We supply cell-culture laboratories that grow suspension cells in small shaken batches, then spin them down. They need a sterile, single-use 50 ml conical bioreactor tube with a vented screw cap, so that one vessel serves both steps.

1. Volume: 2 million a year. It is thrown away after one run, so it must be cheap.
2. Contents: cultures of 1 to 35 ml, and 50 ml when used for storage. The level must be readable through the wall on a scale from 0.5 to 50 ml, true within 5%.
3. Existing ware: 115 mm long with the cap on. It must enter 29.8 mm block holes and 30.2 to 31 mm rack and shaker holes at 36 mm pitch. It need not stand alone.
4. Centrifuge: 35 ml at up to 14,000 g. The rotor adapters have 29 to 30 mm bores and a 70 degree conical seat for a 15 mm cone. The tip sits 110 to 160 mm from the rotor's axis.
5. Shaking: upright, 180 rpm on a 50 mm orbit, for days at 37 °C. The cap must not work loose.
6. Gas: air must pass in and out throughout, while bacteria are held back at sterilising-filter grade. Users must be able to set the open vent area from 0.15 mm² or less to at least 5 mm² with ordinary bench supplies.
7. Tightness: no leak at 0.15 bar of water at the closure or round the vent.
8. Handling: gloved hands open and close it in two turns or fewer, with at most 0.7 N m. A pipette must reach the bottom through the open mouth.
9. Environment: 0 to 37 °C, never frozen. Watery cultures inside, wiping with 70% ethanol outside. It arrives sterile in its bag and is not sterilised again. No adhesive may touch the culture.
10. Empty mass: 15 g at most.

---

**What the centrifuge asks of the wall**

The rotor sets the hardest load. I rate the tube for 15,500 g, a tenth above the brief. There, 35 ml presses down with at most 0.035 × 9.81 × 15,500 = 5.3 kN.

The liquid stands about 59 mm above the shoulder, where cone meets barrel. With the tip at 160 mm radius, the pressure there is ½ × 1000 × 0.95 million × (0.143² − 0.085²), about 6.3 MPa. In a 1.1 mm wall at 13 mm radius that gives 6.3 × 13 / 1.1, about 75 MPa of hoop stress. Polypropylene yields near 30.

A wall that bears this alone would be about 2.4 mm thick, with no margin. The outside is fixed by the adapters' bores, so at that thickness throughout, the tube would hold only about 45 ml to the rim. The wall must instead swell onto the adapter and let that carry the load.

This settles the material. The shoulder is 28.2 mm across, so it grows 3% in a 29 mm bore and 6% in a 30 mm one. Polystyrene is clearer but breaks at a strain of about 2%. Medical polypropylene yields at about 10%. It is milky, but a liquid level shows through 1 mm of it.

**A barrel that fits the holes and leaves the mould**

Blow moulding would make a cheap hollow body, but it leaves the bore uncontrolled, and both scale and seal depend on the bore. I choose injection moulding over a polished core.

The barrel is 28.8 mm under the neck and tapers by only 0.2 degrees a side to the shoulder. At 0.5 degrees, a barrel that holds as much would be 29.3 mm at the top, and a 29 mm adapter would take it freely only up to about 75 mm above the tip. The small taper is enough for the cavity, because polypropylene shrinks away from it by about 0.2 mm a side. The core tapers by 0.27 degrees, and the neck's splits hold the tube while it draws.

The cone has the adapter's 70 degrees and a tip rounded to 2.5 mm. Melt enters at the tip, in a dimple 0.3 mm deep so that the gate's stub cannot touch the seat. It runs from thick to thin: 1.2 mm in the cone, 1.1 mm low in the barrel, 1.0 mm at the neck. The flow is about 110 wall thicknesses long.

A one-piece cavity forms barrel and cone; two splits form the neck and its thread. Their joint lies 1.8 mm below the cap.

**Marks that follow the bore**

The bore widens upward, so evenly spaced marks would be wrong. Each of the 23 ticks stands at the height where this bore holds its volume. They are ridges 0.15 mm high, engraved in the steel, so their heights cannot drift as a separately placed print could. Ink goes on after corona treatment. The core draws first, which lets the wall flex inward and the sloped ridges slip out of the one-piece cavity. Only the 50 ml tick lies above the joint, in the splits.

The 50 ml tick lies at 101.9 mm, just below the cap's edge at 103.

**A seal that does not depend on the user's grip**

A flat liner under the cap is another piece, and it seals only as hard as the user tightens. I use a ring lip, moulded with the cap, that plugs the tube's mouth. It bears on a surface formed by the core, with no mould seam.

The lip is 5 mm long. Its 0.5 mm land is 27.17 mm across and runs in a bore of 26.87 mm. With 0.1 mm of moulding error on each diameter, 0.1 mm of the 0.3 mm squeeze remains. The land reaches the plain bore 3.4 mm before the cap's stop, so a cap left slightly loose still seals.

High-density polyethylene is softer than the tube and gives way first. Its hoop strain is 0.15 / 13.6 = 1.1%, or about 10 MPa at a modulus of 900 MPa. I estimate a line force of 1.7 N/mm, which makes 1.7 × π × 27.2, about 145 N in all. At a friction of 0.15 the lip then takes 145 × 0.15 × 13.6, about 300 N mm, to turn.

**One and a half turns**

The thread zone is 7.5 mm long. A single start at 2.5 mm pitch would need three turns. Two starts give 5 mm a turn, so the cap is free after 1.5 turns. A single 5 mm pitch would be as quick, but leaves only one and a half threads to share the pull.

The thread is round, 30.6 mm across and 0.85 mm deep. Its lead angle is atan(5 / (π × 29.75)) = 3 degrees, against a friction angle of about 8.5, so the pull along the thread does not unwind it. The tube's rim meets the cap's ceiling as a firm stop. I set closing at 600 N mm: 300 for the lip and 300 for thread and rim.

**Air in, germs out, and a choice of flow**

A loosened plain cap passes gas, but also germs and splashes. I put a bought hydrophobic PTFE disc, 0.22 µm, 15 mm across, under the cap's top.

A rotating shutter could set the vent area, but adds a piece to a throwaway cap. Five holes of 0.4, 0.6, 1.0, 1.5 and 2.0 mm do it with tape. The smallest alone gives 0.126 mm², all five 6.1 mm². The top is flat, its gate stub sunk in a dimple, and the holes are at least 2.9 mm apart, so tape can close one and spare the next.

A room 0.4 mm high joins all the holes above the disc. Without it, each hole would use only the patch of membrane beneath it. A 3 mm pad backs the disc's middle against pressure from inside.

The disc has a polyethylene backing, which welds to the cap over a band 1.2 mm wide, so no glue is needed. A collar centres it.

**Moulding the cap**

The cap is injection moulded in yellow, gated in the middle of its top. Its inside is round about the axis apart from the thread, so one core can unscrew. The 60 grip ribs hold the cap still meanwhile. They run out through the top edge, so they leave the cavity along the pull.

**Order of assembly**

1. Mould both pieces in a clean room; ink the tubes.
2. Lay the cap open side up, drop the disc into the collar and weld its edge.
3. Test air flow and weld.
4. Screw the cap on until the rim seats.
5. Bag, seal and sterilise by radiation.

**Check against the brief**

1. Volume and cost: both moulded pieces suit 2 million a year; not costed. The price of a bagged tube, disc and sterilising included, must be worked out before release.
2. Contents and scale: met on capacity, with about 56 ml to the open rim. The ticks are within 1% on nominal sizes; moulded accuracy and legibility through the milky wall are to be tested. The ticks have no figures in the model yet; these must be engraved beside them.
3. Existing ware: met. Length is 115 mm. The widest place below the cap, across the 50 ml tick, is 29.05 mm. Caps of 34 mm leave 2 mm between centred neighbours; in 31 mm holes, two that shift toward each other can touch.
4. Centrifuge: to be tested. The 6% swell in a 30 mm bore is well over half the strain at yield. In a 31 mm hole it would be 10%, which is yield, so top speed is allowed only in a matching adapter. A 29 mm bore takes the barrel as far as the joint, 1.8 mm below the cap, with 0.1 mm to spare across the 45 ml tick. Above the joint only the 50 ml tick would touch, by 0.05 mm, and the wall gives that much. Unsupported, the wall yields from about 6,000 g.
5. Shaking: the thread holds itself by its angle. The sideways pull is 0.9 g, so the wave climbs about 12 mm above the 75 mm level of 35 ml, well below the lip at 108. Days of running are to be tested, also in full rows of 31 mm holes, where touching caps could turn each other.
6. Gas: vent area met, 0.126 to 6.1 mm². Radiation weakens PTFE, so the barrier is to be tested after sterilising.
7. Tightness: to be tested, at 0.2 bar. The lip relaxes to about half its force while shut.
8. Handling: 1.5 turns, met, and a pipette has a clear way from the 26.9 mm mouth to the floor, 111.5 mm down. Torque is to be tested: 600 N mm to close, an estimated 300 to open after standing, about 500 if reopened at once. That is at nominal squeeze. With both diameters 0.1 mm off toward a tight fit, the squeeze is 0.5 mm, the lip takes about 500 and closing 800, over the 700 allowed. The lip must become thinner or its tolerances closer.
9. Environment: met for cultures, ethanol and 37 °C by polypropylene, polyethylene and PTFE, with no adhesive. The ink's hold under ethanol is to be tested. Ethanol that runs into the vents can wet the filter and block it until dry, so wiping the top is to be tested. Sterility, and the tube's toughness after radiation, are to be tested, the latter also at 0 °C, near which polypropylene turns brittle. The price is a cap that cannot be autoclaved.
10. Mass: met, about 13 g.

design.py (build123d, millimetres) builds the pieces and their assembly, and ends with product, the parts list, where each made piece names the folder of its shop programs. Its other words: bodies: what moves as one, the first standing still; joins: how the copies of a body hold; joints: a tree, each at 0 in the pose drawn; holds_by: the pair that keeps a setting, or hand, or load; stops: copies that meet at the end of a range; order: each copy with the way it comes from, and how far; show: about six seconds of the product at work; stands: false if it is held, hung or bolted down; comes_out: pulls right out; tube: a soft hose that may be pinched shut; yearly: how many are made in a year; spec: the ratings, loads, sizes and flows of such a product; lead: screwed in along its way.

FILE: design.py
"""50 ml conical bioreactor tube with a vented screw cap."""
from math import atan, degrees, pi, radians, sin, sqrt, tan

from build123d import *


# Tube: barrel and cone are the "tube 50" face for racks and rotor adapters
LENGTH = 115  # with the cap
BARREL_D = 28.8  # under the thread, where the barrel is widest; still enters a 29 mm adapter
BARREL_DRAFT = 0.2  # the barrel narrows toward the cone
CONE_L, CONE_ANGLE = 15, 35  # the conical face, to which the rounded tip adds 1 of length; degrees a side
TIP_R, SHOULDER_R = 2.5, 6
SEAM_DROP, SEAM_STEP = 1.8, 0.05  # the neck's splits meet the barrel's cavity so far under the cap
CONE_WALL, BARREL_WALL = 1.2, 1.1
MOUTH_D = 26.9  # the bore's draft runs on to the rim
MOUTH_LEAD, MOUTH_FLARE, MOUTH_R = 1, 0.25, 0.2  # taper that leads the lip in, and the rim's edges
DIMPLE_D, DIMPLE_H = 2.2, 0.3  # sinks the gate's stub, in the tube's tip and in the cap's top

# Thread of neck and cap: no standard, a pair of their own; right-handed, round, 0.85 deep
# Both are drawn plain at the major diameter; the tools give them 0.3 of play on it
THREAD_D, PITCH, STARTS = 30.6, 2.5, 2
THREAD_L = 7.5
THREAD_LEAD_IN, RUN_OUT = 1.5, 0.5

# Graduation: each tick lies where this bore holds its millilitres
# here engraved in the mould and inked, so low ridges on an unbroken wall
TICKS_AT = -122  # degrees from +X to their left ends
TICK_H = 0.15
TICKS = [  # millilitres, width at the foot, degrees of arc
    ([0.5, 1, 2, 3, 4, 5], 0.4, 18),
    ([ml + 2.5 for ml in range(5, 45, 5)], 0.4, 22),
    (range(10, 55, 5), 0.6, 22),
]

# Cap
CAP_D, CAP_H = 34, 12
DRAFT = 0.5  # of the cap
CAP_EDGE_R, RIM_R = 1.2, 0.3
BAND_H = 1.1
RIBS, RIB_H = 60, 0.25
FLUTE_W, RIB_FLANK = 0.85, 0.2  # floor between two ribs, and the slope each side of it
TOP_T = 2
SKIRT_FLARE = 0.4  # centres the cap on the neck
VENTS = [2, 1.5, 1, 0.6, 0.4]
VENT_CIRCLE_D = 8
ROOT_R, SKIRT_ROOT_R = 0.3, 0.7  # inside corners

# Plug seal: a lip that thins toward its end, with a land that runs in the tube's plain bore
LIP_H, LIP_ROOT_T, LIP_END_T = 5, 0.9, 0.5
LIP_NOSE, NOSE_L = 0.3, 0.6  # its lead-in, a side and along it
LAND_W = 0.5
LIP_RELIEF = 0.25  # the root lies so far inside the land, clear of the mouth
SQUEEZE = 0.3  # the land is so much larger than the bore, on the diameter

# Membrane and its seat
MEMBRANE_D, MEMBRANE_T = 15, 0.2
WELD_W = 1.2
AIR_GAP = 0.4
COLLAR_H, COLLAR_T, COLLAR_PLAY = 1.6, 0.9, 0.15
PAD_D = 3

CAP_Z = LENGTH - CAP_H
CEILING = CAP_H - TOP_T
SEAT_Z = CEILING - AIR_GAP
TUBE_L = LENGTH - TOP_T
SEAM_Z = CAP_Z - SEAM_DROP
SLOPE = tan(radians(CONE_ANGLE))
SHOULDER_Z = CONE_L + TIP_R * (1 - sin(radians(CONE_ANGLE)))
SHOULDER_D = BARREL_D - 2 * (SEAM_Z - SHOULDER_Z) * tan(radians(BARREL_DRAFT))
TIP_D = SHOULDER_D - 2 * SHOULDER_Z * SLOPE
FLOOR_Z = DIMPLE_H + CONE_WALL
FLOOR_D = TIP_D + 2 * FLOOR_Z * SLOPE - 2 * CONE_WALL * sqrt(1 + SLOPE**2)
BORE_D = SHOULDER_D - 2 * BARREL_WALL
BORE_Z = FLOOR_Z + (BORE_D - FLOOR_D) / 2 / SLOPE
MOUTH_Z = TUBE_L - MOUTH_LEAD
LAND_DEPTH = LIP_H - NOSE_L
LAND_D = MOUTH_D - (MOUTH_D - BORE_D) * (LAND_DEPTH - MOUTH_LEAD) / (MOUTH_Z - BORE_Z) + SQUEEZE
LEAD = PITCH * STARTS
THREAD_Z = CAP_Z + THREAD_LEAD_IN
THREAD_TOP = THREAD_Z + THREAD_L
OPEN_TURN = 360 * THREAD_L / LEAD
# Degrees before the stop at which the land meets the mouth's taper, and from which it has its full squeeze
ENTER_TURN = round(360 * (LAND_DEPTH - MOUTH_LEAD / 2) / LEAD)
SEAL_TURN = round(360 * (LAND_DEPTH - MOUTH_LEAD) / LEAD)


def level(ml):
    """Height of the liquid over the tube's tip."""
    left = 1000 * ml
    for r0, z0, r1, z1 in ((FLOOR_D / 2, FLOOR_Z, BORE_D / 2, BORE_Z), (BORE_D / 2, BORE_Z, MOUTH_D / 2, MOUTH_Z)):
        slope = (r1 - r0) / (z1 - z0)
        r = (r0**3 + 3 * slope * left / pi) ** (1 / 3)
        if r <= r1:
            return z0 + (r - r0) / slope
        left -= pi * (r1**3 - r0**3) / (3 * slope)


def corner(sketch, r, z):
    return sketch.vertices().sort_by_distance((r, z, 0))[0]


def tube_outside():
    """Half section of the tube's outside."""
    barrel, neck, crest = BARREL_D / 2, BARREL_D / 2 + SEAM_STEP, THREAD_D / 2
    with BuildSketch() as outside:
        Polygon((0, DIMPLE_H), (DIMPLE_D / 2 - DIMPLE_H, DIMPLE_H), (DIMPLE_D / 2, 0), (TIP_D / 2, 0),
                (SHOULDER_D / 2, SHOULDER_Z), (barrel, SEAM_Z), (neck, SEAM_Z),
                (neck, THREAD_Z - RUN_OUT), (crest, THREAD_Z), (crest, THREAD_TOP - RUN_OUT), (neck, THREAD_TOP),
                (neck, TUBE_L), (0, TUBE_L), align=None)
        fillet(corner(outside, TIP_D / 2, 0), TIP_R)
        fillet(corner(outside, SHOULDER_D / 2, SHOULDER_Z), SHOULDER_R)
        fillet([corner(outside, neck, z) for z in (THREAD_Z - RUN_OUT, THREAD_TOP)], ROOT_R)
        fillet(corner(outside, DIMPLE_D / 2 - DIMPLE_H, DIMPLE_H), ROOT_R)
    return outside.sketch


def tube_inside():
    """Half section of the room that holds the culture."""
    with BuildSketch() as inside:
        Polygon((0, FLOOR_Z), (FLOOR_D / 2, FLOOR_Z), (BORE_D / 2, BORE_Z), (MOUTH_D / 2, MOUTH_Z),
                (MOUTH_D / 2 + MOUTH_FLARE, TUBE_L), (0, TUBE_L), align=None)
        fillet(corner(inside, FLOOR_D / 2, FLOOR_Z), TIP_R - CONE_WALL)
        fillet(corner(inside, BORE_D / 2, BORE_Z), SHOULDER_R - CONE_WALL)
    return inside.sketch


def tube_wall():
    """Half section of the tube, with its rim rounded."""
    with BuildSketch() as wall:
        add(tube_outside())
        add(tube_inside(), mode=Mode.SUBTRACT)
        fillet(wall.vertices().group_by(Axis.Y)[-1], MOUTH_R)
    return wall.sketch


def on_wall(z):
    """The place on the outside's half section at that height, leaning with the wall."""
    height = Axis((1, z, 0), (1, 0, 0))
    wall = tube_outside().edges().sort_by_distance(Edge.make_line((1, z), (THREAD_D, z)))[0]
    point = wall.find_intersection_points(height)[0]
    along = wall.tangent_at(point)
    return Location(point, -degrees(atan(along.X / along.Y)))


def make_tube():
    with BuildPart() as tube:
        with BuildSketch(Plane.XZ):
            add(tube_wall())
        revolve(axis=Axis.Z)
        # Ticks: ridges added to the wall, with ramps that strip from the cavity
        for volumes, width, arc in TICKS:
            with BuildSketch(Plane.XZ.rotated((0, 0, TICKS_AT))):
                with Locations([on_wall(level(ml)) for ml in volumes]):
                    Polygon((TICK_H, 0), (-TICK_H, width), (-TICK_H, -width), align=None)
            revolve(axis=Axis.Z, revolution_arc=arc)
    return tube.part


def make_flute():
    """The hollow between two grip ribs; it opens toward the cap's top."""
    with BuildPart() as flute:
        with BuildSketch(Plane.XY.offset(BAND_H)):
            floor, half = CAP_D / 2 - RIB_H, FLUTE_W / 2
            Polygon((floor, -half), (floor + 2 * RIB_H, -half - 2 * RIB_FLANK),
                    (floor + 2 * RIB_H, half + 2 * RIB_FLANK), (floor, half), align=None)
        extrude(amount=CAP_H - BAND_H, taper=-DRAFT)
    return flute.part


def make_cap():
    rim, top, bore = CAP_D / 2, CAP_D / 2 - CAP_H * tan(radians(DRAFT)), THREAD_D / 2
    land, root, end = LAND_D / 2, LAND_D / 2 - LIP_RELIEF, LAND_D / 2 - LIP_NOSE
    pocket, seat = MEMBRANE_D / 2 + COLLAR_PLAY, MEMBRANE_D / 2 - WELD_W
    with BuildPart() as cap:
        # All of the inside is round about the axis, so that one core can unscrew from it
        with BuildSketch(Plane.XZ) as section:
            # Top, with the gate's dimple, and skirt
            Polygon((0, CEILING), (bore, CEILING), (bore, THREAD_LEAD_IN), (bore + SKIRT_FLARE, 0), (rim, 0), (top, CAP_H),
                    (DIMPLE_D / 2, CAP_H), (DIMPLE_D / 2 - DIMPLE_H, CAP_H - DIMPLE_H), (0, CAP_H - DIMPLE_H), align=None)
            fillet(corner(section, top, CAP_H), CAP_EDGE_R)
            fillet(corner(section, rim, 0), RIM_R)
            # Sealing lip: nose, land and relieved root
            Polygon((root - LIP_ROOT_T, CEILING), (end - LIP_END_T, CEILING - LIP_H), (end, CEILING - LIP_H),
                    (land, CEILING - LAND_DEPTH), (land, CEILING - LAND_DEPTH + LAND_W), (root, CEILING), align=None)
            # Weld land and the collar round the membrane
            Polygon((seat - 0.1, CEILING), (seat, SEAT_Z), (pocket, SEAT_Z), (pocket + 0.1, CEILING - COLLAR_H),
                    (pocket + COLLAR_T - 0.1, CEILING - COLLAR_H), (pocket + COLLAR_T, CEILING), align=None)
            # Pad that backs the membrane's middle
            Polygon((0, CEILING), (0, SEAT_Z), (PAD_D / 2, SEAT_Z), (PAD_D / 2 + 0.1, CEILING), align=None)
            roots = PAD_D / 2 + 0.1, seat - 0.1, pocket + COLLAR_T, root - LIP_ROOT_T, root
            fillet([corner(section, r, CEILING) for r in roots], ROOT_R)
            fillet(corner(section, bore, CEILING), SKIRT_ROOT_R)
        revolve(axis=Axis.Z)
        # Grip ribs
        with PolarLocations(0, RIBS, start_angle=180 / RIBS):
            add(make_flute(), mode=Mode.SUBTRACT)
        # Vents
        with BuildSketch(Plane.XY.offset(CAP_H)):
            for place, d in zip(PolarLocations(VENT_CIRCLE_D / 2, len(VENTS)).local_locations, VENTS):
                with Locations(place):
                    Circle(d / 2)
        extrude(amount=-TOP_T, mode=Mode.SUBTRACT)
    return cap.part


def make_membrane():
    with BuildPart() as membrane:
        with BuildSketch():
            Circle(MEMBRANE_D / 2)
        extrude(amount=MEMBRANE_T)
    return membrane.part


if __name__ == "__main__":
    assembly = Compound(children=[
        Location((0, 0, 0)) * make_tube(),  # Tube-1
        Location((0, 0, CAP_Z)) * make_cap(),  # Cap-1
        Location((0, 0, CAP_Z + SEAT_Z - MEMBRANE_T)) * make_membrane(),  # Membrane-1
    ])

THREAD = {"d": THREAD_D, "pitch": PITCH, "starts": STARTS}
NECK_THREAD = {**THREAD, "male": True, "from": [0, 0, THREAD_Z], "to": [0, 0, THREAD_TOP]}
CAP_THREAD = {**THREAD, "male": False, "from": [0, 0, THREAD_LEAD_IN], "to": [0, 0, CEILING - SKIRT_ROOT_R]}
VENT = [VENT_CIRCLE_D / 2, 0, CAP_Z + CAP_H - TOP_T / 2]
GRIP = [CAP_D / 2, 0, CAP_Z + CAP_H / 2]
BARREL_GRIP = [BARREL_D / 2 - 10 * tan(radians(BARREL_DRAFT)), 0, SEAM_Z - 10]
CLOSING = 600  # N mm
LIP_DRAG = 300  # N mm: the land presses on the bore with 145 N in all, at a friction of 0.15

product = {
    "name": "50 ml conical bioreactor tube with vented cap",
    "yearly": 2000000,
    "pieces": {
        "Tube": {"folder": "tube", "material": "PP medical", "finish": "clear", "threads": [NECK_THREAD]},
        "Cap": {"folder": "cap", "material": "HDPE", "finish": "#f2c318 plastic", "threads": [CAP_THREAD]},
        "Membrane": {"bought": "hydrophobic PTFE membrane filter disc 0.22 um on PE backing, 15 x 0.2",
                     "material": "PTFE", "finish": "white plastic", "grams": 0.02},
    },
    "bodies": {"tube": ["Tube-1"], "cap": ["Cap-1", "Membrane-1"]},
    # It is the membrane's PE backing that welds to the cap, not the PTFE; the disc is drawn as one layer
    "joins": [["Membrane-1", "Cap-1", "weld"]],
    # The range ends where the thread lets go; the cap then lifts straight off. Friction of thread, rim and lip holds it
    "joints": [{"name": "cap", "type": "screw", "on": "tube", "moves": "cap", "at": [0, 0, TUBE_L], "axis": [0, 0, 1],
                "pitch": LEAD, "range": [0, OPEN_TURN], "comes_out": True, "holds_by": ["Cap-1", "Tube-1"]}],
    "stops": [{"joint": "cap", "at": 0, "between": ["Cap-1", "Tube-1"]}],
    "order": [
        {"put": ["Tube-1"]},
        {"group": "vented cap", "steps": [{"put": ["Cap-1"]}, {"put": ["Membrane-1"], "from": [0, 0, -1], "travel": CAP_H}]},
        {"put": ["@vented cap"], "from": [0, 0, 1], "travel": CAP_H, "lead": LEAD, "at": [0, 0, TUBE_L]},
    ],
    "show": [{"move": {"cap": OPEN_TURN}, "seconds": 3}, {"move": {"cap": 0}, "seconds": 3}],
    "stands": False,
    "spec": {
        "size": [CAP_D, CAP_D, LENGTH], "grams": 13,
        "mates": [["Tube-1", "tube 50"]],
        "wetted": ["Tube-1", "Cap-1", "Membrane-1"], "meets": ["water", "ethanol"], "range_c": [0, 37],
        "rcf": 15500,
        # The leak test of seal and weld, and the closing torque
        "loads": [{"in": "Tube-1", "bar": 0.2}, {"joint": "cap", "newton_metres": CLOSING / 1000}],
        # Gas diffuses both ways through the membrane's pores, which are not drawn
        "flows": [{"of": "air", "in": VENT, "out": [0, 0, CAP_Z]}],
        "acts": [
            {"act": "tube into hole", "mate": "tube 50 hole", "from": 60, "to": 0, "grip": "Tube-1", "at": BARREL_GRIP, "hold": "rack",
             "by": ["weight"], "curve": [[60, -0.13], [1, -0.13], [0, 1]], "source": "worked"},
            # Lip, thread and rim have relaxed to about half their force while the tube stood shut
            {"act": "screw cap open", "joint": "cap", "from": 0, "to": OPEN_TURN, "grip": "Cap-1", "at": GRIP, "hold": "Tube-1",
             "by": [["Cap-1", "Tube-1"]], "source": "worked",
             "curve": [[0, 0], [3, CLOSING / 2], [15, LIP_DRAG / 2], [SEAL_TURN, LIP_DRAG / 2], [ENTER_TURN, 10], [OPEN_TURN, 5]]},
            {"act": "lift", "mate": "its own neck", "from": 0, "to": 15, "grip": "Cap-1", "at": GRIP, "hold": "Tube-1",
             "by": ["weight"], "curve": [[0, 0.035], [15, 0.035]], "source": "worked"},
            {"act": "screw cap close", "joint": "cap", "from": OPEN_TURN, "to": 0, "grip": "Cap-1", "at": GRIP, "hold": "Tube-1",
             "by": [["Cap-1", "Tube-1"]], "source": "worked",
             "curve": [[OPEN_TURN, 5], [ENTER_TURN, 10], [SEAL_TURN, LIP_DRAG], [15, LIP_DRAG], [0, CLOSING]]},
            # Filled with 35 ml; the first peak is the cone coming unstuck
            {"act": "tube from hole", "mate": "tube 50 hole", "from": 0, "to": 100, "grip": "Cap-1", "at": GRIP, "hold": "rotor adapter",
             "by": ["weight"], "curve": [[0, 0], [1, 1], [3, 0.5], [100, 0.5]], "source": "weight worked, peak estimated"},
        ],
    },
}
